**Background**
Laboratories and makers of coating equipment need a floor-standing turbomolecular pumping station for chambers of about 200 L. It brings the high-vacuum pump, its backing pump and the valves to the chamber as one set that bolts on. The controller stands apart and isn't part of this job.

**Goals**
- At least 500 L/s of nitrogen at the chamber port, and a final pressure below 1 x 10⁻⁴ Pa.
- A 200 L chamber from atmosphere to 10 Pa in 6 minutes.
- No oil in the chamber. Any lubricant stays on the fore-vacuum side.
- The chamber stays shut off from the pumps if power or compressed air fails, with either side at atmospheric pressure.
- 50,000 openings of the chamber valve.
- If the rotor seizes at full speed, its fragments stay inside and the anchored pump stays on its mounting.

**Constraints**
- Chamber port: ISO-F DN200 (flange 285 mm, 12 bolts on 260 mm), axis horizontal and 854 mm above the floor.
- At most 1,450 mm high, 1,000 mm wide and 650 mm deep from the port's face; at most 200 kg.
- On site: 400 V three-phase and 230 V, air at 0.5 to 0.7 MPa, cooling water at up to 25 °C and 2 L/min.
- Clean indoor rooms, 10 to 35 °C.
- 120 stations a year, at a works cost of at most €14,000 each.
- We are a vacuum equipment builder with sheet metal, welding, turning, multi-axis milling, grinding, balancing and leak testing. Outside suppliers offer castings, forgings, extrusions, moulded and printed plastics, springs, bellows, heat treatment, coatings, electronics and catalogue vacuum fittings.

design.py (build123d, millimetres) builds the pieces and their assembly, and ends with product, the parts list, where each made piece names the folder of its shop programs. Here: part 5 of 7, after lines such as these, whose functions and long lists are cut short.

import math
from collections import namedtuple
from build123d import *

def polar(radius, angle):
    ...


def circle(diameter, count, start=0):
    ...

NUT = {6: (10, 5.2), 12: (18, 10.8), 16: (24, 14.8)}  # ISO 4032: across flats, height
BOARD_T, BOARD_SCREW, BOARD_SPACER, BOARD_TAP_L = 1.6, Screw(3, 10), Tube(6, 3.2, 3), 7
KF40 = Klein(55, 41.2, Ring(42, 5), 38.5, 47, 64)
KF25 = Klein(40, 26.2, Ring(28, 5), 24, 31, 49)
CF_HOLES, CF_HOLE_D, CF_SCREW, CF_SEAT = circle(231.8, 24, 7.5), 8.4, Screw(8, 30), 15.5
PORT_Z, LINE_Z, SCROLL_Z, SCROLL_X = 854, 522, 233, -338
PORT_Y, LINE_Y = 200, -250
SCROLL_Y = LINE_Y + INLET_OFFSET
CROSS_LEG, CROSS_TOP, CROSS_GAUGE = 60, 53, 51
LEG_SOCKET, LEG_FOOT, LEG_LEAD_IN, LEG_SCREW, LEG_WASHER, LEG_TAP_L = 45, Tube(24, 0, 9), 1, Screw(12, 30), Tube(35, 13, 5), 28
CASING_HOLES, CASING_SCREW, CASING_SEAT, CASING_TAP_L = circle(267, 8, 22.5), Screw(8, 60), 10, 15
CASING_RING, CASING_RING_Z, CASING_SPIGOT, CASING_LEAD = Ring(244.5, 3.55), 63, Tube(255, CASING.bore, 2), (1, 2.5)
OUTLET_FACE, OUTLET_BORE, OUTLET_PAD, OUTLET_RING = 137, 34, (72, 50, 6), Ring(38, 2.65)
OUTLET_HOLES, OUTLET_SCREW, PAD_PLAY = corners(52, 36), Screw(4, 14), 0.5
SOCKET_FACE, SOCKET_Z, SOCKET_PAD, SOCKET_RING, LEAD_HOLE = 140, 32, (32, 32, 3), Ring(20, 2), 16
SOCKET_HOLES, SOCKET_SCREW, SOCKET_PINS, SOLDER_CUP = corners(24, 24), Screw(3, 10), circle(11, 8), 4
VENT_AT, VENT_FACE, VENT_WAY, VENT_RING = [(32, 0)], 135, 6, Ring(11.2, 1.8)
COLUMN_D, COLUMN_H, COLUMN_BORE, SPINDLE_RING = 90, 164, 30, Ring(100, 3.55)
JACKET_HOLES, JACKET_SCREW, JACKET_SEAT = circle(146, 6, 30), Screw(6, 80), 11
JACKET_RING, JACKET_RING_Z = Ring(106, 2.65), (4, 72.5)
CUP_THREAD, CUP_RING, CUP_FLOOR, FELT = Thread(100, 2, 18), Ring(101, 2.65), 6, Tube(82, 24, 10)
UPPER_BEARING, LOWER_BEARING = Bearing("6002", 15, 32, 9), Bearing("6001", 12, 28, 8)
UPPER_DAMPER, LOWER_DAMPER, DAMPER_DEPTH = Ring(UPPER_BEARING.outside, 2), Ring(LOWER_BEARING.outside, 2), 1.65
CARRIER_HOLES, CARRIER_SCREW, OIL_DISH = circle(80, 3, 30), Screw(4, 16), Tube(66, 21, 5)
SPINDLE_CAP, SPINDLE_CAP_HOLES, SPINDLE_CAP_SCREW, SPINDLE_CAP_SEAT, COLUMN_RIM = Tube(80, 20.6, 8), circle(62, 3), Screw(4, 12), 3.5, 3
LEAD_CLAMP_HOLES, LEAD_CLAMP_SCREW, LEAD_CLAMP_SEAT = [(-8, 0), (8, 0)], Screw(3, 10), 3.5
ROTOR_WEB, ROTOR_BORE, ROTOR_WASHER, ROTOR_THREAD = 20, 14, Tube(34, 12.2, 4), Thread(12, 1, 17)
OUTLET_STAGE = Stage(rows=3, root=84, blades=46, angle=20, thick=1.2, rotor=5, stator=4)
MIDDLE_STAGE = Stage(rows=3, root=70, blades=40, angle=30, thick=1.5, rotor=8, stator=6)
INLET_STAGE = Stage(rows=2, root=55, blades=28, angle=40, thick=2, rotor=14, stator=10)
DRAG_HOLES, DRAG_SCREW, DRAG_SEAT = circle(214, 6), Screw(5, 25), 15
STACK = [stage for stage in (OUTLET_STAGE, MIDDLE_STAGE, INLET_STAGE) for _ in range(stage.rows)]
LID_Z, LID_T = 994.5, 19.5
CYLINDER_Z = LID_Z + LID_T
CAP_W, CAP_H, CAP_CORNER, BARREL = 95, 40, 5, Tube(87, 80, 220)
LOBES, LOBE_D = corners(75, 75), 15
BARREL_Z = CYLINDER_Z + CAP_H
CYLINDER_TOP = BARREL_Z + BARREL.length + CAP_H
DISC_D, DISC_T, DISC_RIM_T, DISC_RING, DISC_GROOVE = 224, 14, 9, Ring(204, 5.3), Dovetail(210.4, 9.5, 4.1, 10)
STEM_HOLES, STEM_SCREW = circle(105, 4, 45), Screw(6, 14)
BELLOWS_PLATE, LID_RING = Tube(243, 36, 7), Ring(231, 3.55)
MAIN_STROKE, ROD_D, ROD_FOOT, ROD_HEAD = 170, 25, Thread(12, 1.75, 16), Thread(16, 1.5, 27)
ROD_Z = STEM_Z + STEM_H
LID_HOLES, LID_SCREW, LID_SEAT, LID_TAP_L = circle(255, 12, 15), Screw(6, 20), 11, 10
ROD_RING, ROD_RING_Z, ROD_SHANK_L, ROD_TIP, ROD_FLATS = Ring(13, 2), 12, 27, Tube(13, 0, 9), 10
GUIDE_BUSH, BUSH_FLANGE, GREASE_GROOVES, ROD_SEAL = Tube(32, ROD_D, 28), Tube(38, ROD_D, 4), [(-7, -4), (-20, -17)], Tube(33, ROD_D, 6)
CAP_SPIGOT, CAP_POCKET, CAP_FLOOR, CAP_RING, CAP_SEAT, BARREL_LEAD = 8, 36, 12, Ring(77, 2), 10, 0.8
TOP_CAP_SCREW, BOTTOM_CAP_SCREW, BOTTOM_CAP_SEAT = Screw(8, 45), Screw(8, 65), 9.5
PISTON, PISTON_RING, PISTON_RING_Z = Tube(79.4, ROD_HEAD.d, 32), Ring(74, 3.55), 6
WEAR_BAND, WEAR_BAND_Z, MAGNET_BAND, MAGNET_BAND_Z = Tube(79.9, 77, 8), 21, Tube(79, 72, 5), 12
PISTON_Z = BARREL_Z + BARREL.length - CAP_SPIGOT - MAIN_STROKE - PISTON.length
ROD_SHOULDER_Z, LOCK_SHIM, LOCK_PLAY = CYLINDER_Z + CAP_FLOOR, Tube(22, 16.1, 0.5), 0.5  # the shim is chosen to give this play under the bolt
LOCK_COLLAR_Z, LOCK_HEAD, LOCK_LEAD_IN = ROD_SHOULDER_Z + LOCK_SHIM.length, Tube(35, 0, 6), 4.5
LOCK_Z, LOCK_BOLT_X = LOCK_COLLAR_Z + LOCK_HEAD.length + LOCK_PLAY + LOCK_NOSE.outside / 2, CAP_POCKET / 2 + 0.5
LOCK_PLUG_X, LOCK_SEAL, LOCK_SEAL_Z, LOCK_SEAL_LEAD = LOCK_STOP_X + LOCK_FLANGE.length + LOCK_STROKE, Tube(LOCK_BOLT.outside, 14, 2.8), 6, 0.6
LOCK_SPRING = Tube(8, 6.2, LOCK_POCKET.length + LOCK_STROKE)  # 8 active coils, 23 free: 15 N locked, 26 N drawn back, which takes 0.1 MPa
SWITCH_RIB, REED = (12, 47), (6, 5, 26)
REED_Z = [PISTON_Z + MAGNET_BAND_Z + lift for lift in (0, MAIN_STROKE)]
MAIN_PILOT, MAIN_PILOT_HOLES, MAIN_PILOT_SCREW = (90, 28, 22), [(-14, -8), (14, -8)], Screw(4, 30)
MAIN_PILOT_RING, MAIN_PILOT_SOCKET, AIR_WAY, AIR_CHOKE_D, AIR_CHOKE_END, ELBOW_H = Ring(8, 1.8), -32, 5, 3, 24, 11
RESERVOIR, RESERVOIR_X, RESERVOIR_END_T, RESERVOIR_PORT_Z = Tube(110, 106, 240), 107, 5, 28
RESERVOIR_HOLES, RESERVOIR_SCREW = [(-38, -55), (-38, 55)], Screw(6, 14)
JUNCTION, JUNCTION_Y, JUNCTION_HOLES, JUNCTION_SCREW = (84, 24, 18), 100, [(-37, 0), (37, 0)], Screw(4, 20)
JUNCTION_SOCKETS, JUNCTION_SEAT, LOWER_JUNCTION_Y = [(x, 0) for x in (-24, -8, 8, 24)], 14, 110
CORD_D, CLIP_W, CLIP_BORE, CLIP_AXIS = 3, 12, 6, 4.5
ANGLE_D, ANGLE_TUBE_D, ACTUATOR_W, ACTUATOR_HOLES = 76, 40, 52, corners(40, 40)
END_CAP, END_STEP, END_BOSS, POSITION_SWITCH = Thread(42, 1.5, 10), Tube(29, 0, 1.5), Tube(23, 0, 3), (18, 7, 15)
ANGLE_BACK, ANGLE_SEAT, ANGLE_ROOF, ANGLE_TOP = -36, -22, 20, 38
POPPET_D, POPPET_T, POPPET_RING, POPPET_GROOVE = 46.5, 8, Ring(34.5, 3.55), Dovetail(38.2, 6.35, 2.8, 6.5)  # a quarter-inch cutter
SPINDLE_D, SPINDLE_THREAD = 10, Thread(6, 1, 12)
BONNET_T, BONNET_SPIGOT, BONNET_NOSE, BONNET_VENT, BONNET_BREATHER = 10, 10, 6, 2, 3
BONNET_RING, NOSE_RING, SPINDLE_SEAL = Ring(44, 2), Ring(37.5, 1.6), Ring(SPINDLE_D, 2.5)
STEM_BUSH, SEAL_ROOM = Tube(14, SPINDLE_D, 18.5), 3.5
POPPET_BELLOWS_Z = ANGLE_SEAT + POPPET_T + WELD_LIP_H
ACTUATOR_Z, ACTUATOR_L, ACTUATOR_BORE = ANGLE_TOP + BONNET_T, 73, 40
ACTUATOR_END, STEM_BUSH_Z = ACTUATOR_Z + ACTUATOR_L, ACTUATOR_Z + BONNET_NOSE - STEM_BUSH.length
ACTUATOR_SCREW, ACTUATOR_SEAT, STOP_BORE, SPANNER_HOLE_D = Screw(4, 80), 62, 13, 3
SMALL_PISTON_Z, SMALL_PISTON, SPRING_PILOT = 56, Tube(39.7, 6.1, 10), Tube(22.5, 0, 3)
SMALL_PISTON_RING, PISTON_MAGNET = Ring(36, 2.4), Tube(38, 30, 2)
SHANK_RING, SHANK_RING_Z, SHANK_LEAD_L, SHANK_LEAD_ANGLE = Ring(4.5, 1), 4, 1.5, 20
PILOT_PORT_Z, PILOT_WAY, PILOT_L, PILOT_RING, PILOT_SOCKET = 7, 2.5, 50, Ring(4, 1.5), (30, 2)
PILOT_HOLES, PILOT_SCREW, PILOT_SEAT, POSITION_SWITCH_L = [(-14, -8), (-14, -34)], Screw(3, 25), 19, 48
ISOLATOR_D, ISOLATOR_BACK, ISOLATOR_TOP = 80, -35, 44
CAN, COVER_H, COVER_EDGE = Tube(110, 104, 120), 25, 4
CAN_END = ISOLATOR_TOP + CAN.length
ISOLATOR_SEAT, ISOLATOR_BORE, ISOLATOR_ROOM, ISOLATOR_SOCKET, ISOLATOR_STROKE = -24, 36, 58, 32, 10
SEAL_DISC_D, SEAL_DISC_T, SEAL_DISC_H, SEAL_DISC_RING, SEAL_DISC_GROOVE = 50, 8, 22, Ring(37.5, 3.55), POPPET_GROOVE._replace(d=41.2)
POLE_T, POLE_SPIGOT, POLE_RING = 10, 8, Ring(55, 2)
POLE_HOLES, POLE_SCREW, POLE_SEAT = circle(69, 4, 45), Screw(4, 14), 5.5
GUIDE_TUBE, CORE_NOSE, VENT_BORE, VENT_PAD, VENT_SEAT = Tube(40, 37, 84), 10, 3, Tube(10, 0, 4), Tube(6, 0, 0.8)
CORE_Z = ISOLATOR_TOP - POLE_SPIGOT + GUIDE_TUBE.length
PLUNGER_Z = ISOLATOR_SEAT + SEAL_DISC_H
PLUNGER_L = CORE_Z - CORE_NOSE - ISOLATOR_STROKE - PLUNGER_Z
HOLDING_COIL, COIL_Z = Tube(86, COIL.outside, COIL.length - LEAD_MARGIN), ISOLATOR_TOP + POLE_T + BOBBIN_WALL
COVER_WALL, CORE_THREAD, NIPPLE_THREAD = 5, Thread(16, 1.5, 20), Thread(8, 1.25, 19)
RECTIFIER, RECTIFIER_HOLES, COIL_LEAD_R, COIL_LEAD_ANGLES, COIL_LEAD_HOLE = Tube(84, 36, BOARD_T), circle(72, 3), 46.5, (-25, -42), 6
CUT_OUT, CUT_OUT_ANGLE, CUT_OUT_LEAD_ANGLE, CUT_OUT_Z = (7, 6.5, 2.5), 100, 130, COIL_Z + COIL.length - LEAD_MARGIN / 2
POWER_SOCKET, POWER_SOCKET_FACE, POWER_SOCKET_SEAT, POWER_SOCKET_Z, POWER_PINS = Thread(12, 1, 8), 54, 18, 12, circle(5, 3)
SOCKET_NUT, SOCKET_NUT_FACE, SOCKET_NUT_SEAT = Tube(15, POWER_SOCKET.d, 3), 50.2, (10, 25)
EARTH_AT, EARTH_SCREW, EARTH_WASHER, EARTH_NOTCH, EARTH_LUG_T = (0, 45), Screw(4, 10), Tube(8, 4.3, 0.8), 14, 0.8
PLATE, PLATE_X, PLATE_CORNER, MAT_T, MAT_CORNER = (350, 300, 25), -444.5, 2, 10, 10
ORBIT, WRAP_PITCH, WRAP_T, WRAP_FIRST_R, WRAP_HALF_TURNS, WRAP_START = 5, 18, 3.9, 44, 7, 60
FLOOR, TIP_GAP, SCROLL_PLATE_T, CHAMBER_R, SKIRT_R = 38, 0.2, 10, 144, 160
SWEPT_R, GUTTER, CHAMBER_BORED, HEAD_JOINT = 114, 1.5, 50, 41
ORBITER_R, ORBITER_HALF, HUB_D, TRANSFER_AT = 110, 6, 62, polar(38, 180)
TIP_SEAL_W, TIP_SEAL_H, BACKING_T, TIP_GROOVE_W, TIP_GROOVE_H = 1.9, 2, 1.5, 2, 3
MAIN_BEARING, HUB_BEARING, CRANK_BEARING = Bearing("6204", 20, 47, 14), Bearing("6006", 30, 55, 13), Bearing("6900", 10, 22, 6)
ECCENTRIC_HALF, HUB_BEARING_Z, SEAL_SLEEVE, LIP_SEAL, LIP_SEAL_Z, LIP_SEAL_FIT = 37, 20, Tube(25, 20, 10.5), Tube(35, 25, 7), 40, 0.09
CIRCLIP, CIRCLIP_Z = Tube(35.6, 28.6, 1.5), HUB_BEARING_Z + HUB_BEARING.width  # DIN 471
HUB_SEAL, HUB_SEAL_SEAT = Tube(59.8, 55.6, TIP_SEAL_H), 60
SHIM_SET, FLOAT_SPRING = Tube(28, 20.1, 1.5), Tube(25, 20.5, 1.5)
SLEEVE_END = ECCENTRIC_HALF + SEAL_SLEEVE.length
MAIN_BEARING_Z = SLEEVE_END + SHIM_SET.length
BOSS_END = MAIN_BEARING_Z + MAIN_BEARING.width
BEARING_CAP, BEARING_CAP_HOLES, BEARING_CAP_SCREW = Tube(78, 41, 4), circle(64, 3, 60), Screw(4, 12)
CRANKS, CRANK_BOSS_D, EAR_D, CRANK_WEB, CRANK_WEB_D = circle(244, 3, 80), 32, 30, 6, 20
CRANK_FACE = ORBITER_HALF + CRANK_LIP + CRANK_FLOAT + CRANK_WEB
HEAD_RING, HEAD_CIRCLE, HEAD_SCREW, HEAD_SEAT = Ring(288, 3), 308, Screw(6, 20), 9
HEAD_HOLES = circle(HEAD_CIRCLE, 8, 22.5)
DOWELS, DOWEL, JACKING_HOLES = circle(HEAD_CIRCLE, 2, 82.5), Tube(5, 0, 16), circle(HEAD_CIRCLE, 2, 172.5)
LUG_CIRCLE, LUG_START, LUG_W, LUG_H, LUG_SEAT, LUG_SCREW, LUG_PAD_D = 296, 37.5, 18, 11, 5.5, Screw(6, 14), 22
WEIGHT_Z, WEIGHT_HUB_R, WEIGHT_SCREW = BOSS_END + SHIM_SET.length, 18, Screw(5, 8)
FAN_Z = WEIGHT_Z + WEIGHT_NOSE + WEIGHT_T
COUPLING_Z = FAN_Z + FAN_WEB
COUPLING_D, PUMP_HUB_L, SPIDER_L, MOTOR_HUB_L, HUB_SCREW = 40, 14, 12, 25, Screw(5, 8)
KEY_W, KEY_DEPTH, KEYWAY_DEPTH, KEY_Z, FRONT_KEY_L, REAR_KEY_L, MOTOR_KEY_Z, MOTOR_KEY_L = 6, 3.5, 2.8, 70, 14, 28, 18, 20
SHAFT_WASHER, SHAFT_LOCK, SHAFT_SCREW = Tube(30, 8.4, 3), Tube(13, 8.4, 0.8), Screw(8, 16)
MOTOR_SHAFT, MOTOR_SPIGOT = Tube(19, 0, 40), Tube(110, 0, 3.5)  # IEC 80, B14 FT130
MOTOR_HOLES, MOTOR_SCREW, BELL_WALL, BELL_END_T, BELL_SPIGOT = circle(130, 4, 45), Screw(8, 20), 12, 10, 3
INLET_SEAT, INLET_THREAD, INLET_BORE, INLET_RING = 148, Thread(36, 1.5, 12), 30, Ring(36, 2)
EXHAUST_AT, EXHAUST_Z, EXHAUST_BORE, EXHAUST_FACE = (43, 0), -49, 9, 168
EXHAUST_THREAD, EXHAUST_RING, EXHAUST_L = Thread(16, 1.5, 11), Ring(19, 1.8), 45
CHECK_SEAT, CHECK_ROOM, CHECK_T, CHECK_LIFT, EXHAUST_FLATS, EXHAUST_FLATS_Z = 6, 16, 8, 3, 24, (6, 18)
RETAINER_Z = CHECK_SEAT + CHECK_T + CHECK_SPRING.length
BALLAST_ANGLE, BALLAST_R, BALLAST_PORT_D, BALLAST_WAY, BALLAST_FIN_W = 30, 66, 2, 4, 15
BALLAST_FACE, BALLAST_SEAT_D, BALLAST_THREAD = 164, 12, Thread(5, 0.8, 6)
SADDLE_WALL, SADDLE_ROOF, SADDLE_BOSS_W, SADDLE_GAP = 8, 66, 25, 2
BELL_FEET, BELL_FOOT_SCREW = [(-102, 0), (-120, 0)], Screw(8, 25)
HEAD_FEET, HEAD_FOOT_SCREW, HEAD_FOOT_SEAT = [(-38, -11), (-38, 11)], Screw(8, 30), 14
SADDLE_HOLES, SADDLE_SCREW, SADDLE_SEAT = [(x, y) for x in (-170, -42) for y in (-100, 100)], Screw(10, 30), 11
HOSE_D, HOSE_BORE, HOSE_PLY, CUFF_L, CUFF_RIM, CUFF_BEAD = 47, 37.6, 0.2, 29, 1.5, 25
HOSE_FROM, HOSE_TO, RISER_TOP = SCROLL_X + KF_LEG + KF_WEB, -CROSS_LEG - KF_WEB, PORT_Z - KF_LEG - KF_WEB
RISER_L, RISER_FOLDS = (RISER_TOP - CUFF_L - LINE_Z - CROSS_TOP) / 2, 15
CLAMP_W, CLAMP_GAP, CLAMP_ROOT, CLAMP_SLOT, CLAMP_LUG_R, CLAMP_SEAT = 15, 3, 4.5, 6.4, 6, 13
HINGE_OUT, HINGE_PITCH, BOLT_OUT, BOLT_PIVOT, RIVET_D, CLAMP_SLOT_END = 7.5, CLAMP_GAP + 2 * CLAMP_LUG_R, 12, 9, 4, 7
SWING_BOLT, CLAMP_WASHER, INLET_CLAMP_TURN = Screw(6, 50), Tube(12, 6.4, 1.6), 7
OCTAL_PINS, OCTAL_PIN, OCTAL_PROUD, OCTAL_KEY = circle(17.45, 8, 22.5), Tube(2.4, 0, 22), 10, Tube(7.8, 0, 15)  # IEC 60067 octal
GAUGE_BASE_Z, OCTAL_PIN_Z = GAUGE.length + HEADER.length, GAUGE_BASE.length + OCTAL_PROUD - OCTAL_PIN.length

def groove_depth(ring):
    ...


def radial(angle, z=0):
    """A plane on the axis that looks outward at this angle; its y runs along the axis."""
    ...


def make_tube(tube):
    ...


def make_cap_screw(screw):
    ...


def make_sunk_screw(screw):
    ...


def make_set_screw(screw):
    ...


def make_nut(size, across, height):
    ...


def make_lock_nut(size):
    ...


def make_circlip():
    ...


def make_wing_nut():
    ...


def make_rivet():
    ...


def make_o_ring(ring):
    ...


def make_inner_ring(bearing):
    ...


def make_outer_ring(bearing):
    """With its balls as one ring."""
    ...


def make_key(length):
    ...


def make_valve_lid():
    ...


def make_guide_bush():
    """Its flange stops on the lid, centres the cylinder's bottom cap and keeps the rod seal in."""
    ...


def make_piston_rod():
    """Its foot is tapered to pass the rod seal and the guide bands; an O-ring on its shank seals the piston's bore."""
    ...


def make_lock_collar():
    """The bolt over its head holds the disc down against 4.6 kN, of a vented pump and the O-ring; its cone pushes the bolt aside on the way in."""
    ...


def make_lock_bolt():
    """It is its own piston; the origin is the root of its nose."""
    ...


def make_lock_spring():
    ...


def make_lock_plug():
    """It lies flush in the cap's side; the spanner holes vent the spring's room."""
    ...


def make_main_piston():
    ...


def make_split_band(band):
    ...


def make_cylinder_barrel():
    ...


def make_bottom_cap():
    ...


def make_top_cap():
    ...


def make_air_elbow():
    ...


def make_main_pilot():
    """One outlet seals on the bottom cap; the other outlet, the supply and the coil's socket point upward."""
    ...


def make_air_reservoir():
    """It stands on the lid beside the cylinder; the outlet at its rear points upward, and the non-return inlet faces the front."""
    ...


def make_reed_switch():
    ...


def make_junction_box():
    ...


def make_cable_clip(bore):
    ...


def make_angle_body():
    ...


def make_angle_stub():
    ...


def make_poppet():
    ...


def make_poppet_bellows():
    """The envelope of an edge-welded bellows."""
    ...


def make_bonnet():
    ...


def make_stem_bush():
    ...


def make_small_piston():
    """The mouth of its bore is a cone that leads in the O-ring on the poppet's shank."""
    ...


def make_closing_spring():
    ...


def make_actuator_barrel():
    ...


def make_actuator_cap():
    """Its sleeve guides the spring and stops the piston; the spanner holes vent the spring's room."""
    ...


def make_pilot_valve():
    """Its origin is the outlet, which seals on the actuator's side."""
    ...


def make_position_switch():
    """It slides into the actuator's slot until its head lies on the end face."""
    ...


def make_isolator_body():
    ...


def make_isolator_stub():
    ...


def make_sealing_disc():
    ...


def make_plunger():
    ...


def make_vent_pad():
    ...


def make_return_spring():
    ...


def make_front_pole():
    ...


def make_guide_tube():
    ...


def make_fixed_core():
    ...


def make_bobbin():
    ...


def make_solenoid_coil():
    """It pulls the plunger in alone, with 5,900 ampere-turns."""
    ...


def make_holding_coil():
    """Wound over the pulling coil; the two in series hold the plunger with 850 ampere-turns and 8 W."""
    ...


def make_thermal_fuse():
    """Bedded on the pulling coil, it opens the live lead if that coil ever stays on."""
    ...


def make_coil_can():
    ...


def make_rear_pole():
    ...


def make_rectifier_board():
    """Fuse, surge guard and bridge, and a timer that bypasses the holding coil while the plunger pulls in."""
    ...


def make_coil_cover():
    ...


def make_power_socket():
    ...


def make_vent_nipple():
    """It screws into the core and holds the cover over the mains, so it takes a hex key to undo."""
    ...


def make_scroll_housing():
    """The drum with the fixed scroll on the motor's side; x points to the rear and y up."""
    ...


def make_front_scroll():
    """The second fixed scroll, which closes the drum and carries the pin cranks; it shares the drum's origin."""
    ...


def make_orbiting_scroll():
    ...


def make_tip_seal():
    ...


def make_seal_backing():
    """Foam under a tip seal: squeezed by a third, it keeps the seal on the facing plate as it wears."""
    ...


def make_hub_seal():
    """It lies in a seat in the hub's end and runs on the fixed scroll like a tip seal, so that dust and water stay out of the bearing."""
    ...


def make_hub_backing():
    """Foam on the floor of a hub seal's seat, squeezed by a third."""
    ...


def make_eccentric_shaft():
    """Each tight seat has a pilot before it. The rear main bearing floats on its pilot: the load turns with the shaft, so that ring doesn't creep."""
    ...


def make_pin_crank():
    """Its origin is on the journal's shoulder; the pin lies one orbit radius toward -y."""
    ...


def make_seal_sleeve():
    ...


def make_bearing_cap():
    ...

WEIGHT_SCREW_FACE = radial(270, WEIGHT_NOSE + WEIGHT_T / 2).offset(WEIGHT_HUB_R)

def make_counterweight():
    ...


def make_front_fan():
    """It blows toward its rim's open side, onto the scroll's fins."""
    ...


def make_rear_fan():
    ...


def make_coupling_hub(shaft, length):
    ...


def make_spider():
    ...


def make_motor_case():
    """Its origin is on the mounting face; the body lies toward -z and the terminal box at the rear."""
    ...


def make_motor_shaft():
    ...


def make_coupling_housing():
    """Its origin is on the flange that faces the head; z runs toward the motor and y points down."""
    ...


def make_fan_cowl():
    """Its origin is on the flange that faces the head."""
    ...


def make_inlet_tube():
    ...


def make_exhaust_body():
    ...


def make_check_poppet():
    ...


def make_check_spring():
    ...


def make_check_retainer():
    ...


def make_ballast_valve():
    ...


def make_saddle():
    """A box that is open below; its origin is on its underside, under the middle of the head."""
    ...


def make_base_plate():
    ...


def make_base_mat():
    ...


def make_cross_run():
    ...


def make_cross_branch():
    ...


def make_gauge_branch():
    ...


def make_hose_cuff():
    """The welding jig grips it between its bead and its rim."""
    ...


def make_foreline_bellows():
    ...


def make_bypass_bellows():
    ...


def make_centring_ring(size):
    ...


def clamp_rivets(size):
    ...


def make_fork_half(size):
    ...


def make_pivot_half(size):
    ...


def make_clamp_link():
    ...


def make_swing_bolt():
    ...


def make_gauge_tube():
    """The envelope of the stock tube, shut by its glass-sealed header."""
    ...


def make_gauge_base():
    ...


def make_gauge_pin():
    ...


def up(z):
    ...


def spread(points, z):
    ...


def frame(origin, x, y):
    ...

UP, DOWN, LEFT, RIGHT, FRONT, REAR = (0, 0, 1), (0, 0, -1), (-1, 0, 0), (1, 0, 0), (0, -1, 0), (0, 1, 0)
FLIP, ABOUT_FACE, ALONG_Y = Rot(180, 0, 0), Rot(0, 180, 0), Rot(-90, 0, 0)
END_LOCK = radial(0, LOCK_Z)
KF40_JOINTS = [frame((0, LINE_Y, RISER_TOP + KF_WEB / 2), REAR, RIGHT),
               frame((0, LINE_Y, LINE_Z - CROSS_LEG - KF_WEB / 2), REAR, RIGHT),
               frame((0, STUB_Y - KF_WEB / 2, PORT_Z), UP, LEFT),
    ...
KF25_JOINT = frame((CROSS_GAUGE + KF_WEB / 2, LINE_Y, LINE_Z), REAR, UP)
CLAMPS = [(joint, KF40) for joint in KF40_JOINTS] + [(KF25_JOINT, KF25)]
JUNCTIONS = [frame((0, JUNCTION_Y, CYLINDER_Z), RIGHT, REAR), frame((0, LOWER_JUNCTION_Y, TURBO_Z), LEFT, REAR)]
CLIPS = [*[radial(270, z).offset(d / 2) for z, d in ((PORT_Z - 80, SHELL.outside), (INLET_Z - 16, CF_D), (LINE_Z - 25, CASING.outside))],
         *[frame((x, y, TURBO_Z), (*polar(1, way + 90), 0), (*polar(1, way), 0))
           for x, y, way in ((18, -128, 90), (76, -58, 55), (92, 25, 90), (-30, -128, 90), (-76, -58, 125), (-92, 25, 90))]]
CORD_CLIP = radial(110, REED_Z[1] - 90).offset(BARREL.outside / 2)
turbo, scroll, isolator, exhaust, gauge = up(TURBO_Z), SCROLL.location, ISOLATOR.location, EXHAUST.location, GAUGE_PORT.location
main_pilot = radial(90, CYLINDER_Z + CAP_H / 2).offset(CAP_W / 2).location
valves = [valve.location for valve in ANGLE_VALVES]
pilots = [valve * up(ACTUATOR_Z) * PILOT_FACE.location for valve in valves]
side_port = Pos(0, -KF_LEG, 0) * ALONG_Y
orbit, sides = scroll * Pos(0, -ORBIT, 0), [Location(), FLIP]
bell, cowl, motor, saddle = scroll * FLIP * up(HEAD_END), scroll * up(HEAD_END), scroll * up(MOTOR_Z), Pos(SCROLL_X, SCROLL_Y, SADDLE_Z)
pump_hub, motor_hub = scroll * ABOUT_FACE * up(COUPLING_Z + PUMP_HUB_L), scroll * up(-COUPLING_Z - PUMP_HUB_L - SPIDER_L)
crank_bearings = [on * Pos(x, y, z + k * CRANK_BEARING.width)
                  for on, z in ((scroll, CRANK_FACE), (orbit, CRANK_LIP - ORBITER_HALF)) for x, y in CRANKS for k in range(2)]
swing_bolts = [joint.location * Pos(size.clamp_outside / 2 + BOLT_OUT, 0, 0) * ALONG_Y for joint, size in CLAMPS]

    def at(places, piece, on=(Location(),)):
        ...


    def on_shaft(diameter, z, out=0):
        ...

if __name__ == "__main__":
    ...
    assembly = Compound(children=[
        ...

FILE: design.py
        up(LID_Z) * make_valve_lid(),  # Valve lid-1
        *at(spread(LID_HOLES, LID_Z + LID_SEAT), make_cap_screw(LID_SCREW)),  # Lid screw
        up(CYLINDER_Z) * make_guide_bush(),  # Guide bush-1
        up(ROD_Z) * make_piston_rod(),  # Piston rod-1
        up(PISTON_Z + ROD_RING_Z) * make_o_ring(ROD_RING),  # Rod O-ring-1
        up(CYLINDER_Z + BUSH_FLANGE.length) * make_tube(ROD_SEAL),  # Rod seal-1
        up(CYLINDER_Z) * make_bottom_cap(),  # Bottom cap-1
        up(ROD_SHOULDER_Z) * make_tube(LOCK_SHIM),  # Lock shim-1
        up(LOCK_COLLAR_Z) * make_lock_collar(),  # Lock collar-1
        END_LOCK.location * up(LOCK_BOLT_X) * make_lock_bolt(),  # Lock bolt-1
        END_LOCK.location * up(LOCK_BOLT_X + LOCK_SEAL_Z) * make_tube(LOCK_SEAL),  # Lock seal-1
        END_LOCK.location * up(LOCK_PLUG_X - LOCK_SPRING.length) * make_lock_spring(),  # Lock spring-1
        END_LOCK.location * up(LOCK_PLUG_X) * make_lock_plug(),  # Lock plug-1
        *at(spread(LOBES, LID_Z + BOTTOM_CAP_SEAT), FLIP * make_cap_screw(BOTTOM_CAP_SCREW)),  # Bottom cap screw
        up(BARREL_Z) * make_cylinder_barrel(),  # Cylinder barrel-1
        *at([up(BARREL_Z + z) for z in (CAP_SPIGOT / 2, BARREL.length - CAP_SPIGOT / 2)], make_o_ring(CAP_RING)),  # Cap O-ring
        up(CYLINDER_TOP) * FLIP * make_top_cap(),  # Top cap-1
        *at(spread(LOBES, CYLINDER_TOP - CAP_SEAT), make_cap_screw(TOP_CAP_SCREW)),  # Top cap screw
        up(PISTON_Z) * make_main_piston(),  # Main piston-1
        up(PISTON_Z + PISTON_RING_Z) * make_o_ring(PISTON_RING),  # Main piston O-ring-1
        up(PISTON_Z + WEAR_BAND_Z) * make_split_band(WEAR_BAND),  # Wear band-1
        up(PISTON_Z + MAGNET_BAND_Z) * make_tube(MAGNET_BAND),  # Magnet band-1
        up(PISTON_Z + PISTON.length) * make_lock_nut(ROD_HEAD.d),  # Piston nut-1
        *at([Pos(0, SWITCH_RIB[1], z) for z in REED_Z], make_reed_switch()),  # Reed switch
        main_pilot * make_main_pilot(),  # Main pilot valve-1
        main_pilot * up(groove_depth(MAIN_PILOT_RING) / 2) * make_o_ring(MAIN_PILOT_RING),  # Main pilot O-ring-1
        *at(spread(MAIN_PILOT_HOLES, MAIN_PILOT[2]), make_cap_screw(MAIN_PILOT_SCREW), [main_pilot]),  # Main pilot screw
        radial(90, CYLINDER_TOP - CAP_H / 2).offset(CAP_W / 2).location * make_air_elbow(),  # Air elbow-1
        Pos(RESERVOIR_X, 0, CYLINDER_Z) * make_air_reservoir(),  # Air reservoir-1
        *at(spread(RESERVOIR_HOLES, RESERVOIR_END_T), make_cap_screw(RESERVOIR_SCREW), [Pos(RESERVOIR_X, 0, CYLINDER_Z)]),  # Reservoir screw
        *at([box.location for box in JUNCTIONS], make_junction_box()),  # Junction box
        *at(spread(JUNCTION_HOLES, JUNCTION_SEAT), make_cap_screw(JUNCTION_SCREW), [box.location for box in JUNCTIONS]),  # Junction screw
        *at([clip.location for clip in CLIPS], make_cable_clip(CLIP_BORE)),  # Cable clip
        CORD_CLIP.location * make_cable_clip(CORD_D),  # Cord clip-1

        *at(valves, make_angle_body()),  # Angle body
        *at([side_port], make_angle_stub(), valves),  # Angle stub
        *at([up(ANGLE_SEAT)], make_poppet(), valves),  # Poppet
        *at([up(ANGLE_SEAT + POPPET_GROOVE.depth / 2)], make_o_ring(POPPET_RING), valves),  # Poppet O-ring
        *at([up(POPPET_BELLOWS_Z)], make_poppet_bellows(), valves),  # Poppet bellows
        *at([up(ANGLE_TOP)], make_bonnet(), valves),  # Bonnet
        *at([up(ANGLE_TOP - BONNET_SPIGOT / 2)], make_o_ring(BONNET_RING), valves),  # Bonnet O-ring
        *at([up(ACTUATOR_Z + BONNET_NOSE / 2)], make_o_ring(NOSE_RING), valves),  # Actuator O-ring
        *at([up(STEM_BUSH_Z)], make_stem_bush(), valves),  # Stem bush
        *at([up(STEM_BUSH_Z - SEAL_ROOM / 2)], make_o_ring(SPINDLE_SEAL), valves),  # Stem O-ring
        *at([up(SMALL_PISTON_Z)], make_small_piston(), valves),  # Small piston
        *at([up(SMALL_PISTON_Z + SMALL_PISTON.length / 2)], make_o_ring(SMALL_PISTON_RING), valves),  # Small piston O-ring
        *at([up(SMALL_PISTON_Z + SHANK_RING_Z)], make_o_ring(SHANK_RING), valves),  # Shank O-ring
        *at([up(SMALL_PISTON_Z + SMALL_PISTON.length - PISTON_MAGNET.length)], make_tube(PISTON_MAGNET), valves),  # Piston magnet
        *at([up(SMALL_PISTON_Z + SMALL_PISTON.length + SPRING_PILOT.length)], make_lock_nut(SPINDLE_THREAD.d), valves),  # Poppet nut
        *at([up(SMALL_PISTON_Z + SMALL_PISTON.length)], make_closing_spring(), valves),  # Closing spring
        *at([up(ACTUATOR_Z)], make_actuator_barrel(), valves),  # Actuator barrel
        *at(spread(ACTUATOR_HOLES, ACTUATOR_Z + ACTUATOR_SEAT), make_cap_screw(ACTUATOR_SCREW), valves),  # Actuator screw
        *at([up(ACTUATOR_END - END_CAP.length)], make_actuator_cap(), valves),  # Actuator cap
        *at([Pos(0, -ACTUATOR_W / 2, ACTUATOR_END) * Rot(0, 0, 180)], make_position_switch(), valves),  # Position switch
        *at(pilots, make_pilot_valve()),  # Pilot valve
        *at([up(groove_depth(PILOT_RING) / 2)], make_o_ring(PILOT_RING), pilots),  # Pilot O-ring
        *at(spread(PILOT_HOLES, PILOT_SEAT), make_cap_screw(PILOT_SCREW), pilots),  # Pilot screw

        isolator * make_isolator_body(),  # Isolator body-1
        isolator * side_port * make_isolator_stub(),  # Isolator stub-1
        isolator * up(ISOLATOR_SEAT) * make_sealing_disc(),  # Sealing disc-1
        isolator * up(ISOLATOR_SEAT + SEAL_DISC_GROOVE.depth / 2) * make_o_ring(SEAL_DISC_RING),  # Sealing disc O-ring-1
        isolator * up(PLUNGER_Z) * make_plunger(),  # Plunger-1
        isolator * up(PLUNGER_Z + PLUNGER_L - VENT_PAD.length) * make_vent_pad(),  # Vent pad-1
        isolator * up(ISOLATOR_SEAT + SEAL_DISC_T) * make_return_spring(),  # Return spring-1
        isolator * up(ISOLATOR_TOP) * make_front_pole(),  # Front pole-1
        isolator * up(ISOLATOR_TOP - POLE_SPIGOT / 2) * make_o_ring(POLE_RING),  # Pole O-ring-1
        *at(spread(POLE_HOLES, ISOLATOR_TOP + POLE_SEAT), make_cap_screw(POLE_SCREW), [isolator]),  # Pole screw
        isolator * up(ISOLATOR_TOP - POLE_SPIGOT) * make_guide_tube(),  # Guide tube-1
        isolator * up(CORE_Z) * make_fixed_core(),  # Fixed core-1
        isolator * up(ISOLATOR_TOP + POLE_T) * make_bobbin(),  # Bobbin-1
        isolator * up(COIL_Z) * make_solenoid_coil(),  # Solenoid coil-1
        isolator * up(COIL_Z) * make_holding_coil(),  # Holding coil-1
        isolator * up(CUT_OUT_Z) * Rot(0, 0, CUT_OUT_ANGLE) * make_thermal_fuse(),  # Thermal fuse-1
        isolator * up(ISOLATOR_TOP) * make_coil_can(),  # Coil can-1
        isolator * up(CAN_END - POLE_T) * make_rear_pole(),  # Rear pole-1
        isolator * up(CAN_END) * make_nut(CORE_THREAD.d, *NUT[CORE_THREAD.d]),  # Core nut-1
        isolator * up(CAN_END + BOARD_SPACER.length) * make_rectifier_board(),  # Rectifier board-1
        *at(spread(RECTIFIER_HOLES, CAN_END), make_tube(BOARD_SPACER), [isolator]),  # Board spacer
        *at(spread(RECTIFIER_HOLES, CAN_END + BOARD_SPACER.length + BOARD_T), make_cap_screw(BOARD_SCREW), [isolator]),  # Board screw
        isolator * Pos(*EARTH_AT, CAN_END) * make_tube(EARTH_WASHER),  # Earth lock washer-1
        isolator * Pos(*EARTH_AT, CAN_END + EARTH_WASHER.length + EARTH_LUG_T) * make_cap_screw(EARTH_SCREW),  # Earth screw-1
        isolator * up(CAN_END) * make_coil_cover(),  # Coil cover-1
        isolator * radial(180, CAN_END + POWER_SOCKET_Z).offset(POWER_SOCKET_FACE).location * make_power_socket(),  # Power socket-1
        isolator * radial(180, CAN_END + POWER_SOCKET_Z).offset(SOCKET_NUT_FACE).location * FLIP * make_nut(SOCKET_NUT.bore, SOCKET_NUT.outside, SOCKET_NUT.length),  # Power socket nut-1
        isolator * up(CAN_END + COVER_H) * make_vent_nipple(),  # Vent nipple-1

        scroll * make_scroll_housing(),  # Scroll housing-1
        scroll * make_front_scroll(),  # Front scroll-1
        orbit * make_orbiting_scroll(),  # Orbiting scroll-1
        *at([up(z) * Rot(0, 0, WRAP_START) for z in (ORBITER_HALF, -ORBITER_HALF - TIP_SEAL_H)], make_tip_seal(), [scroll]),  # Tip seal
        *at([up(z) * Rot(0, 0, WRAP_START + 180) for z in (FLOOR - TIP_SEAL_H, -FLOOR)], make_tip_seal(), [orbit]),  # Tip seal
        *at([up(z) * Rot(0, 0, WRAP_START) for z in (ORBITER_HALF + TIP_SEAL_H, -ORBITER_HALF - TIP_SEAL_H - BACKING_T)], make_seal_backing(), [scroll]),  # Seal backing
        *at([up(z) * Rot(0, 0, WRAP_START + 180) for z in (FLOOR - TIP_SEAL_H - BACKING_T, TIP_SEAL_H - FLOOR)], make_seal_backing(), [orbit]),  # Seal backing
        scroll * up(HEAD_JOINT - groove_depth(HEAD_RING) / 2) * make_o_ring(HEAD_RING),  # Head O-ring-1
        *at(spread(HEAD_HOLES, HEAD_JOINT + HEAD_SEAT), make_cap_screw(HEAD_SCREW), [scroll]),  # Head screw
        *at(spread(DOWELS, HEAD_JOINT - DOWEL.length / 2), make_tube(DOWEL), [scroll]),  # Dowel
        scroll * make_eccentric_shaft(),  # Eccentric shaft-1
        *at([orbit * side * up(HUB_BEARING_Z) for side in sides], make_inner_ring(HUB_BEARING)),  # Hub bearing inner
        *at([orbit * side * up(HUB_BEARING_Z) for side in sides], make_outer_ring(HUB_BEARING)),  # Hub bearing outer
        *at([orbit * side * up(CIRCLIP_Z) for side in sides], make_circlip()),  # Circlip
        *at([orbit * side * up(FLOOR - HUB_SEAL.length) for side in sides], make_hub_seal()),  # Hub seal
        *at([orbit * side * up(FLOOR - HUB_SEAL.length - BACKING_T) for side in sides], make_hub_backing()),  # Hub backing
        *at([scroll * side * up(MAIN_BEARING_Z) for side in sides], make_inner_ring(MAIN_BEARING)),  # Main bearing inner
        *at([scroll * side * up(MAIN_BEARING_Z) for side in sides], make_outer_ring(MAIN_BEARING)),  # Main bearing outer
        *at([scroll * side * up(ECCENTRIC_HALF) for side in sides], make_seal_sleeve()),  # Seal sleeve
        *at([up(SLEEVE_END), up(BOSS_END)], make_tube(SHIM_SET), [scroll]),  # Shim set
        scroll * FLIP * up(SLEEVE_END) * make_tube(FLOAT_SPRING),  # Bearing wave spring-1
        *at([scroll * side * up(LIP_SEAL_Z) for side in sides], make_tube(LIP_SEAL._replace(outside=LIP_SEAL.outside + LIP_SEAL_FIT))),  # Lip seal
        *at([scroll * side * up(BOSS_END) for side in sides], make_bearing_cap()),  # Bearing cap
        *at(spread(BEARING_CAP_HOLES, BOSS_END + BEARING_CAP.length), make_sunk_screw(BEARING_CAP_SCREW), [scroll * side for side in sides]),  # Bearing cap screw
        *at(spread(CRANKS, CRANK_FACE), make_pin_crank(), [scroll]),  # Pin crank
        *at(crank_bearings, make_inner_ring(CRANK_BEARING)),  # Crank bearing inner
        *at(crank_bearings, make_outer_ring(CRANK_BEARING)),  # Crank bearing outer
        *at([up(WEIGHT_Z)], make_counterweight(), [scroll, scroll * ABOUT_FACE]),  # Counterweight
        *at([up(WEIGHT_Z) * WEIGHT_SCREW_FACE.location], make_set_screw(WEIGHT_SCREW), [scroll, scroll * ABOUT_FACE]),  # Weight screw
        scroll * up(FAN_Z) * make_front_fan(),  # Front fan-1
        scroll * up(-FAN_Z) * make_rear_fan(),  # Rear fan-1
        scroll * on_shaft(MAIN_BEARING.bore, KEY_Z) * make_key(FRONT_KEY_L),  # Front key-1
        scroll * on_shaft(MAIN_BEARING.bore, -KEY_Z - REAR_KEY_L) * make_key(REAR_KEY_L),  # Rear key-1
        scroll * up(COUPLING_Z) * make_tube(SHAFT_WASHER),  # Shaft washer-1
        scroll * up(COUPLING_Z + SHAFT_WASHER.length) * make_tube(SHAFT_LOCK),  # Shaft lock washer-1
        scroll * up(COUPLING_Z + SHAFT_WASHER.length + SHAFT_LOCK.length) * make_cap_screw(SHAFT_SCREW),  # Shaft screw-1
        pump_hub * make_coupling_hub(MAIN_BEARING.bore, PUMP_HUB_L),  # Pump hub-1
        motor_hub * make_spider(),  # Coupling spider-1
        motor_hub * make_coupling_hub(MOTOR_SHAFT.outside, MOTOR_HUB_L),  # Motor hub-1
        pump_hub * on_shaft(MAIN_BEARING.bore, -PUMP_HUB_L / 2, KEY_W + HUB_SCREW.length) * make_set_screw(HUB_SCREW),  # Hub screw-1
        motor_hub * on_shaft(MOTOR_SHAFT.outside, -PUMP_HUB_L / 2, KEY_W + HUB_SCREW.length) * make_set_screw(HUB_SCREW),  # Hub screw-2
        motor * make_motor_case(),  # Motor case-1
        motor * make_motor_shaft(),  # Motor shaft-1
        motor * on_shaft(MOTOR_SHAFT.outside, MOTOR_KEY_Z) * make_key(MOTOR_KEY_L),  # Motor key-1
        *at(spread(MOTOR_HOLES, BELL_END_T), make_cap_screw(MOTOR_SCREW), [motor]),  # Motor screw
        bell * make_coupling_housing(),  # Coupling housing-1
        cowl * make_fan_cowl(),  # Fan cowl-1
        *at(spread(circle(LUG_CIRCLE, 4, LUG_START), -LUG_SEAT), make_cap_screw(LUG_SCREW), [bell, cowl]),  # Lug screw
        Pos(SCROLL_X, LINE_Y, SCROLL_Z + INLET_SEAT) * make_inlet_tube(),  # Inlet tube-1
        Pos(SCROLL_X, LINE_Y, SCROLL_Z + INLET_SEAT - groove_depth(INLET_RING) / 2) * make_o_ring(INLET_RING),  # Inlet O-ring-1
        exhaust * make_exhaust_body(),  # Exhaust body-1
        exhaust * up(groove_depth(EXHAUST_RING) / 2) * make_o_ring(EXHAUST_RING),  # Exhaust O-ring-1
        exhaust * up(CHECK_SEAT) * make_check_poppet(),  # Check poppet-1
        exhaust * up(CHECK_SEAT + CHECK_T) * make_check_spring(),  # Check spring-1
        exhaust * up(RETAINER_Z) * make_check_retainer(),  # Check retainer-1
        scroll * radial(BALLAST_ANGLE, EXHAUST_Z).offset(BALLAST_FACE).location * make_ballast_valve(),  # Ballast valve-1
        saddle * make_saddle(),  # Saddle-1
        *at(spread(BELL_FEET, SADDLE_ROOF), FLIP * make_cap_screw(BELL_FOOT_SCREW), [saddle]),  # Housing foot screw
        *at(spread(HEAD_FEET, HEAD_FOOT_SEAT), FLIP * make_cap_screw(HEAD_FOOT_SCREW), [saddle]),  # Head foot screw
        *at(spread(SADDLE_HOLES, SADDLE_SEAT - PLATE[2]), FLIP * make_cap_screw(SADDLE_SCREW), [saddle]),  # Saddle screw
        Pos(PLATE_X, SCROLL_Y, MAT_T) * make_base_plate(),  # Base plate-1
        Pos(PLATE_X, SCROLL_Y, 0) * make_base_mat(),  # Base mat-1

        Pos(0, LINE_Y, LINE_Z) * make_cross_run(),  # Cross run-1
        frame((-CROSS_LEG, LINE_Y, LINE_Z), REAR, UP).location * make_cross_branch(),  # Cross branch-1
        frame((CROSS_GAUGE, LINE_Y, LINE_Z), FRONT, UP).location * make_gauge_branch(),  # Gauge branch-1
        *at([up(0), up(RISER_L)], make_bypass_bellows(), [Pos(0, LINE_Y, LINE_Z + CROSS_TOP)]),  # Bypass bellows
        Pos(0, LINE_Y, RISER_TOP) * FLIP * make_hose_cuff(),  # Hose cuff-1
        frame((HOSE_FROM, LINE_Y, LINE_Z), REAR, UP).location * make_hose_cuff(),  # Hose cuff-2
        frame((HOSE_TO, LINE_Y, LINE_Z), FRONT, UP).location * make_hose_cuff(),  # Hose cuff-3
        frame((HOSE_FROM + CUFF_L, LINE_Y, LINE_Z), REAR, UP).location * make_foreline_bellows(),  # Foreline bellows-1
        *at([joint.location for joint in KF40_JOINTS], make_centring_ring(KF40)),  # KF40 centring ring
        *at([joint.location for joint in KF40_JOINTS], make_o_ring(KF40.ring)),  # KF40 O-ring
        *at([joint.location for joint in KF40_JOINTS], make_fork_half(KF40)),  # KF40 fork half
        *at([joint.location for joint in KF40_JOINTS], make_pivot_half(KF40)),  # KF40 pivot half
        KF25_JOINT.location * make_centring_ring(KF25),  # KF25 centring ring-1
        KF25_JOINT.location * make_o_ring(KF25.ring),  # KF25 O-ring-1
        KF25_JOINT.location * make_fork_half(KF25),  # KF25 fork half-1
        KF25_JOINT.location * make_pivot_half(KF25),  # KF25 pivot half-1
        *at([joint.location * Pos(-size.clamp_outside / 2 - HINGE_OUT, 0, 0) for joint, size in CLAMPS], make_clamp_link()),  # Clamp link
        *at([joint.location * place for joint, size in CLAMPS for place in spread(clamp_rivets(size), CLAMP_W / 2)], make_rivet()),  # Clamp rivet
        *at([up(-BOLT_PIVOT)], make_swing_bolt(), swing_bolts),  # Swing bolt
        *at([up(CLAMP_SEAT)], make_tube(CLAMP_WASHER), swing_bolts),  # Clamp washer
        *at([up(CLAMP_SEAT + CLAMP_WASHER.length)], make_wing_nut(), swing_bolts),  # Wing nut

        gauge * make_gauge_tube(),  # Gauge tube-1
        gauge * up(GAUGE_BASE_Z) * make_gauge_base(),  # Gauge base-1
        *at(spread(OCTAL_PINS, GAUGE_BASE_Z + OCTAL_PIN_Z), make_gauge_pin(), [gauge]),  # Gauge pin
    ])

    # ======== The product

    def made(material, finish, *names, **more):
        return {name: {"folder": name.lower().replace(" ", "_"), "material": material, "finish": finish, **more} for name in names}

    def unit(name, material, finish, grams, **more):
        return {"bought": name, "material": material, "finish": finish, "grams": grams, **more}

    def thread(kind, male, z0, z1, on=Plane.XY, x=0, y=0):
        return {"male": male, "d": kind.d, "pitch": kind.pitch, "from": point(on, z0, x, y), "to": point(on, z1, x, y)}

    def point(plane, z, x=0, y=0):
        return [round(v, 3) for v in plane.from_local_coords((x, y, z))]

    def some(name, count, lot=0):
        return [f"{name}-{lot * count + k + 1}" for k in range(count)]

    def nth(number, *names):
        return [f"{name}-{number}" for name in names]

    def joined(kind, *chain):
        return [[a, b, kind] for a, b in zip(chain, chain[1:])]

    def rings(bearing, *numbers):
        return [f"{bearing} bearing {ring}-{number}" for number in numbers for ring in ("inner", "outer")]

    def seated(bearing, number, shaft, housing):
        return [[ring, seat, "press"] for ring, seat in zip(rings(bearing, number), (shaft, housing))]

    def put(way, travel, *steps):
        return [{"put": [step] if isinstance(step, str) else step, "from": [round(v, 4) for v in way], "travel": travel} for step in steps]

    def group(name, first, *steps):
        return {"group": name, "steps": [{"put": [first] if isinstance(first, str) else first}, *[step for several in steps for step in several]]}

    def wound(copy):
        return [{"put": [copy], "in_place": "wound"}]

    def clamp(number):
        joint, size = CLAMPS[number - 1]
        pivot, fork = nth(number, "KF40 pivot half", "KF40 fork half") if size == KF40 else nth(1, "KF25 pivot half", "KF25 fork half")
        return [*put(-joint.y_dir, 40, pivot), *put(joint.y_dir, 40, fork), *put(-joint.x_dir, 15, f"Clamp link-{number}"),
                *put(joint.x_dir, 15, f"Swing bolt-{number}"), *put(joint.z_dir, 20, some("Clamp rivet", 3, number - 1)),
                *put(joint.y_dir, 35, *nth(number, "Clamp washer", "Wing nut"))]

    def angle_valve_steps(n, valve):
        return [group(f"angle body {n}", f"Angle body-{n}", put(-valve.y_dir, 20, f"Angle stub-{n}")),
                group(f"angle insert {n}", f"Bonnet-{n}", put(REAR, 110, *nth(n, "Poppet bellows", "Poppet")),
                      put(FRONT, 60, *nth(n, "Stem O-ring", "Stem bush", "Actuator O-ring", "Shank O-ring", "Small piston", "Piston magnet", "Poppet nut", "Small piston O-ring")),
                      put(REAR, 70, *nth(n, "Bonnet O-ring", "Poppet O-ring"))),
                group(f"angle valve {n}", f"@angle body {n}",
                      put(FRONT, 110, f"@angle insert {n}", f"Actuator barrel-{n}", some("Actuator screw", 4, n - 1), *nth(n, "Closing spring", "Actuator cap", "Position switch")),
                      put(valve.y_dir, 35, *nth(n, "Pilot O-ring", "Pilot valve"), some("Pilot screw", 2, n - 1)))]

    def stack_steps():
        names = {OUTLET_STAGE: "Outlet", MIDDLE_STAGE: "Middle", INLET_STAGE: "Inlet"}
        for k, stage in enumerate(STACK):
            row = k - STACK.index(stage)
            for half, copy in enumerate(some(f"{names[stage]} stator half", 2, row)):
                yield from put((*polar(1, 90 * (k + 1) + 180 * half), 0), 130, copy)
            yield from put(UP, 150, f"{names[stage]} spacer-{row + 1}")

    STAINLESS, ALUMINIUM, STEEL, CAST_ALUMINIUM = "stainless steel 304", "aluminium 6061-T6", "mild steel S235", "aluminium A356"
    PURPLE, BLUE, GREY, LIGHT, WHITE = "#705acd paint", "#4489c2 paint", "#98958f paint", "#cfcfcf paint", "#e8e8e8 paint"
    HYBRID, SEALED = "C4, precision hybrid P4 with silicon nitride balls and polyimide cage", "sealed both sides, with PFPE vacuum grease"
    PIRANI = "Pirani gauge tube KF25 with octal base, 2 V 0.25 W"
    pieces = {
        **made(STEEL, LIGHT, "Pedestal shell", "Pedestal top", "Pedestal ring", "Pedestal foot", "Base plate"),
        **made("alloy steel 42CrMo4", PURPLE, "Turbo leg"),  # quenched and tempered bar, as sold: it yields at 750 MPa
        **made(ALUMINIUM, PURPLE, "Turbo base", "Spindle housing", "Water jacket", "Oil cup", inside="aluminium"),
        **made(STAINLESS, PURPLE, "Casing foot", "Casing shell", "Casing head", inside="stainless steel"),
        **made(STAINLESS, GREY, "Valve foot", "Valve neck", "Valve shell", "Port tube", "Chamber flange", "Top flange", "Valve lid", inside="stainless steel"),
        **made(STAINLESS, "stainless steel", "Outlet stub", "Vent screw", "Oil cone", "Oil slinger", "Rotor washer", "Inlet screen", "Valve seat", "Bypass stub", "Main disc",
               "Valve stem", "Bellows plate", "Poppet", "Exhaust body", "Check retainer", "Check spring", "Return spring", "Guide tube", "Cross run", "Cross branch",
               "Gauge branch", "Hose cuff", "Guide ring"),
        **made(STAINLESS, "stainless steel", "Foreline bellows", "Bypass bellows", flexible=True),
        **made("stainless steel 316L", "stainless steel", "Stem bellows", "Poppet bellows"),
        **made(ALUMINIUM, "aluminium", "Bearing carrier", "Spring plate", "Spindle cap", "Drag stator", "Outlet stator half", "Middle stator half", "Inlet stator half",
               "Outlet spacer", "Middle spacer", "Inlet spacer", "Main piston", "Small piston", "Isolator body", "Isolator stub", "Sealing disc", "Inlet tube",
               "Bearing cap"),
        **made("aluminium 7075-T6", "aluminium", "Turbo rotor"),
        **made("alloy steel 42CrMo4", "steel", "Turbo shaft", "Eccentric shaft", "Pin crank"),
        **made("titanium grade 5", "titanium", "Magnet sleeve"),
        **made("electrical steel NO20", "steel", "Stator core"),
        **made("copper winding", "copper", "Stator winding", "Solenoid coil", "Holding coil"),
        **made("FR4", "green plastic", "Sensor board", "Rectifier board"),
        **made("spring steel", "steel", "Closing spring", "Lock spring"),
        **made("PEEK", "beige plastic", "Lead clamp"),
        **made("felt", "white felt", "Oil felt"),
        **made("phosphor bronze", "bronze", "Guide bush", "Stem bush"),
        **made("steel C45", "chrome", "Piston rod"),
        **made(ALUMINIUM, "#242424 paint", "Bottom cap", "Top cap", "Lock plug"),
        **made("aluminium 6063-T6", GREY, "Cylinder barrel", inside="aluminium"),
        **made(ALUMINIUM, BLUE, "Angle body", "Angle stub", "Actuator cap", inside="aluminium"),
        **made("aluminium 6063-T6", BLUE, "Actuator barrel", inside="aluminium"),
        **made(STAINLESS, BLUE, "Bonnet", inside="stainless steel"),
        **made("stainless steel 430", "stainless steel", "Plunger", "Front pole", "Fixed core"),
        **made(STEEL, "#e8401a paint", "Coil can", "Rear pole"),
        **made("phenolic laminate", "#2a2a2a plastic", "Coil cover", "Bobbin"),
        **made("brass C360", "brass", "Vent nipple"),
        **made("rubber FKM", "black rubber", "Vent pad"),
        **made(CAST_ALUMINIUM, WHITE, "Scroll housing", "Coupling housing", "Fan cowl", "Saddle"),
        **made(CAST_ALUMINIUM, "aluminium", "Front scroll", "Orbiting scroll"),
        **made("PTFE", "#c9a46a plastic", "Check poppet"),
        **made("PTFE slideway liner", "#c9a46a plastic", "Tip seal", "Hub seal"),  # filled, and etched on its back to take glue
        **made("foam", "#d8d8d8 rubber", "Seal backing", "Hub backing"),  # closed-cell silicone, self-adhesive on both sides
        **made("bearing steel 100Cr6", "steel", "Seal sleeve", "Lock collar", "Lock bolt"),
        **made(STEEL, "zinc steel", "Counterweight"),
        **made("PA12", "#e8e8e8 plastic", "Front fan", "Rear fan"),
        **made("rubber NBR", "#a8a8a8 rubber", "Base mat"),
        **{f"{name} screw": {"bought": f"ISO4762 M{screw.size}x{screw.length}", "material": STAINLESS, "finish": "stainless steel"} for name, screw in {
            "Outlet": OUTLET_SCREW, "Socket": SOCKET_SCREW, "Jacket": JACKET_SCREW, "Board": BOARD_SCREW, "Casing": CASING_SCREW, "Flange": CF_SCREW, "Lid": LID_SCREW,
            "Bottom cap": BOTTOM_CAP_SCREW, "Top cap": TOP_CAP_SCREW, "Main pilot": MAIN_PILOT_SCREW, "Junction": JUNCTION_SCREW, "Actuator": ACTUATOR_SCREW,
            "Pilot": PILOT_SCREW, "Pole": POLE_SCREW, "Head": HEAD_SCREW, "Shaft": SHAFT_SCREW, "Motor": MOTOR_SCREW, "Lug": LUG_SCREW,
            "Housing foot": BELL_FOOT_SCREW, "Head foot": HEAD_FOOT_SCREW, "Saddle": SADDLE_SCREW, "Earth": EARTH_SCREW, "Reservoir": RESERVOIR_SCREW}.items()},
        **{f"{name} screw": {"bought": f"ISO4762 M{screw.size}x{screw.length} vented", "material": STAINLESS, "finish": "stainless steel"} for name, screw in {
            "Carrier": CARRIER_SCREW, "Spindle cap": SPINDLE_CAP_SCREW, "Drag stator": DRAG_SCREW, "Lead clamp": LEAD_CLAMP_SCREW, "Stem": STEM_SCREW}.items()},
        "Leg screw": {"bought": f"ISO4762 M{LEG_SCREW.size}x{LEG_SCREW.length} 10.9", "material": "alloy steel 42CrMo4", "finish": "blackened steel"},
        **{f"{name} O-ring": {"bought": f"ORING {ring.bore}x{ring.cord}", "material": "rubber FKM"} for name, ring in {
            "Outlet": OUTLET_RING, "Socket": SOCKET_RING, "Spindle": SPINDLE_RING, "Jacket": JACKET_RING, "Cup": CUP_RING, "Casing": CASING_RING,
            "Lid": LID_RING, "Main disc": DISC_RING, "Cap": CAP_RING, "Main piston": PISTON_RING, "Main pilot": MAIN_PILOT_RING, "Poppet": POPPET_RING,
            "Bonnet": BONNET_RING, "Actuator": NOSE_RING, "Stem": SPINDLE_SEAL, "Small piston": SMALL_PISTON_RING, "Pilot": PILOT_RING,
            "Sealing disc": SEAL_DISC_RING, "Pole": POLE_RING, "Head": HEAD_RING, "Inlet": INLET_RING, "Exhaust": EXHAUST_RING,
            "Vent": VENT_RING, "Rod": ROD_RING, "Shank": SHANK_RING, "KF40": KF40.ring, "KF25": KF25.ring,
            "Upper damper": UPPER_DAMPER, "Lower damper": LOWER_DAMPER}.items()},
        **{f"{name} bearing {ring}": unit(f"ball bearing {size.name}, {size.bore} x {size.outside} x {size.width}, {kind}", "bearing steel 100Cr6", "steel", share * grams)
           for ring, share in (("inner", 0.25), ("outer", 0.75))
           for name, size, kind, grams in (("Upper", UPPER_BEARING, HYBRID, 28), ("Lower", LOWER_BEARING, HYBRID, 20), ("Main", MAIN_BEARING, f"C4, {SEALED}", 108),
                                           ("Hub", HUB_BEARING, f"C4, {SEALED}", 120), ("Crank", CRANK_BEARING, f"C3, {SEALED}", 10))},
        **{f"{name} nut": {"bought": f"{standard} M{kind.d}x{kind.pitch}", "material": STAINLESS, "finish": "stainless steel"}
           for name, standard, kind in (("Rotor", "ISO4032", ROTOR_THREAD), ("Core", "ISO4032", CORE_THREAD), ("Piston", "ISO7040", ROD_HEAD))},
        **{f"{name} key": unit(f"parallel key DIN 6885 A 6 x 6 x {length}", "steel C45", "steel", round(length / 4))
           for name, length in {"Front": FRONT_KEY_L, "Rear": REAR_KEY_L, "Motor": MOTOR_KEY_L}.items()},
        "Poppet nut": {"bought": "ISO7040 M6", "material": STAINLESS, "finish": "stainless steel"},
        **{f"{size} centring ring": unit(f"{size} centring ring ISO 2861", STAINLESS, "stainless steel", grams) for size, grams in (("KF40", 13), ("KF25", 8))},
        # a stock clamp comes riveted, with its link, swing bolt, washer and wing nut
        **{f"{size} {half} half": unit(f"{size} hinged clamp ISO 2861, die-cast", "aluminium A380", "aluminium", grams)
           for size, grams in (("KF40", 26), ("KF25", 22)) for half in ("fork", "pivot")},
        "Clamp link": unit("hinge link, supplied on its KF clamp", STAINLESS, "stainless steel", 13),
        "Wing nut": {"bought": "DIN315 M6"},
        "Clamp washer": {"bought": "ISO7089 M6"},
        "Clamp rivet": {"bought": f"RIVET {RIVET_D}x{CLAMP_W}"},
        "Bearing cap screw": {"bought": "ISO10642 M4x12"},
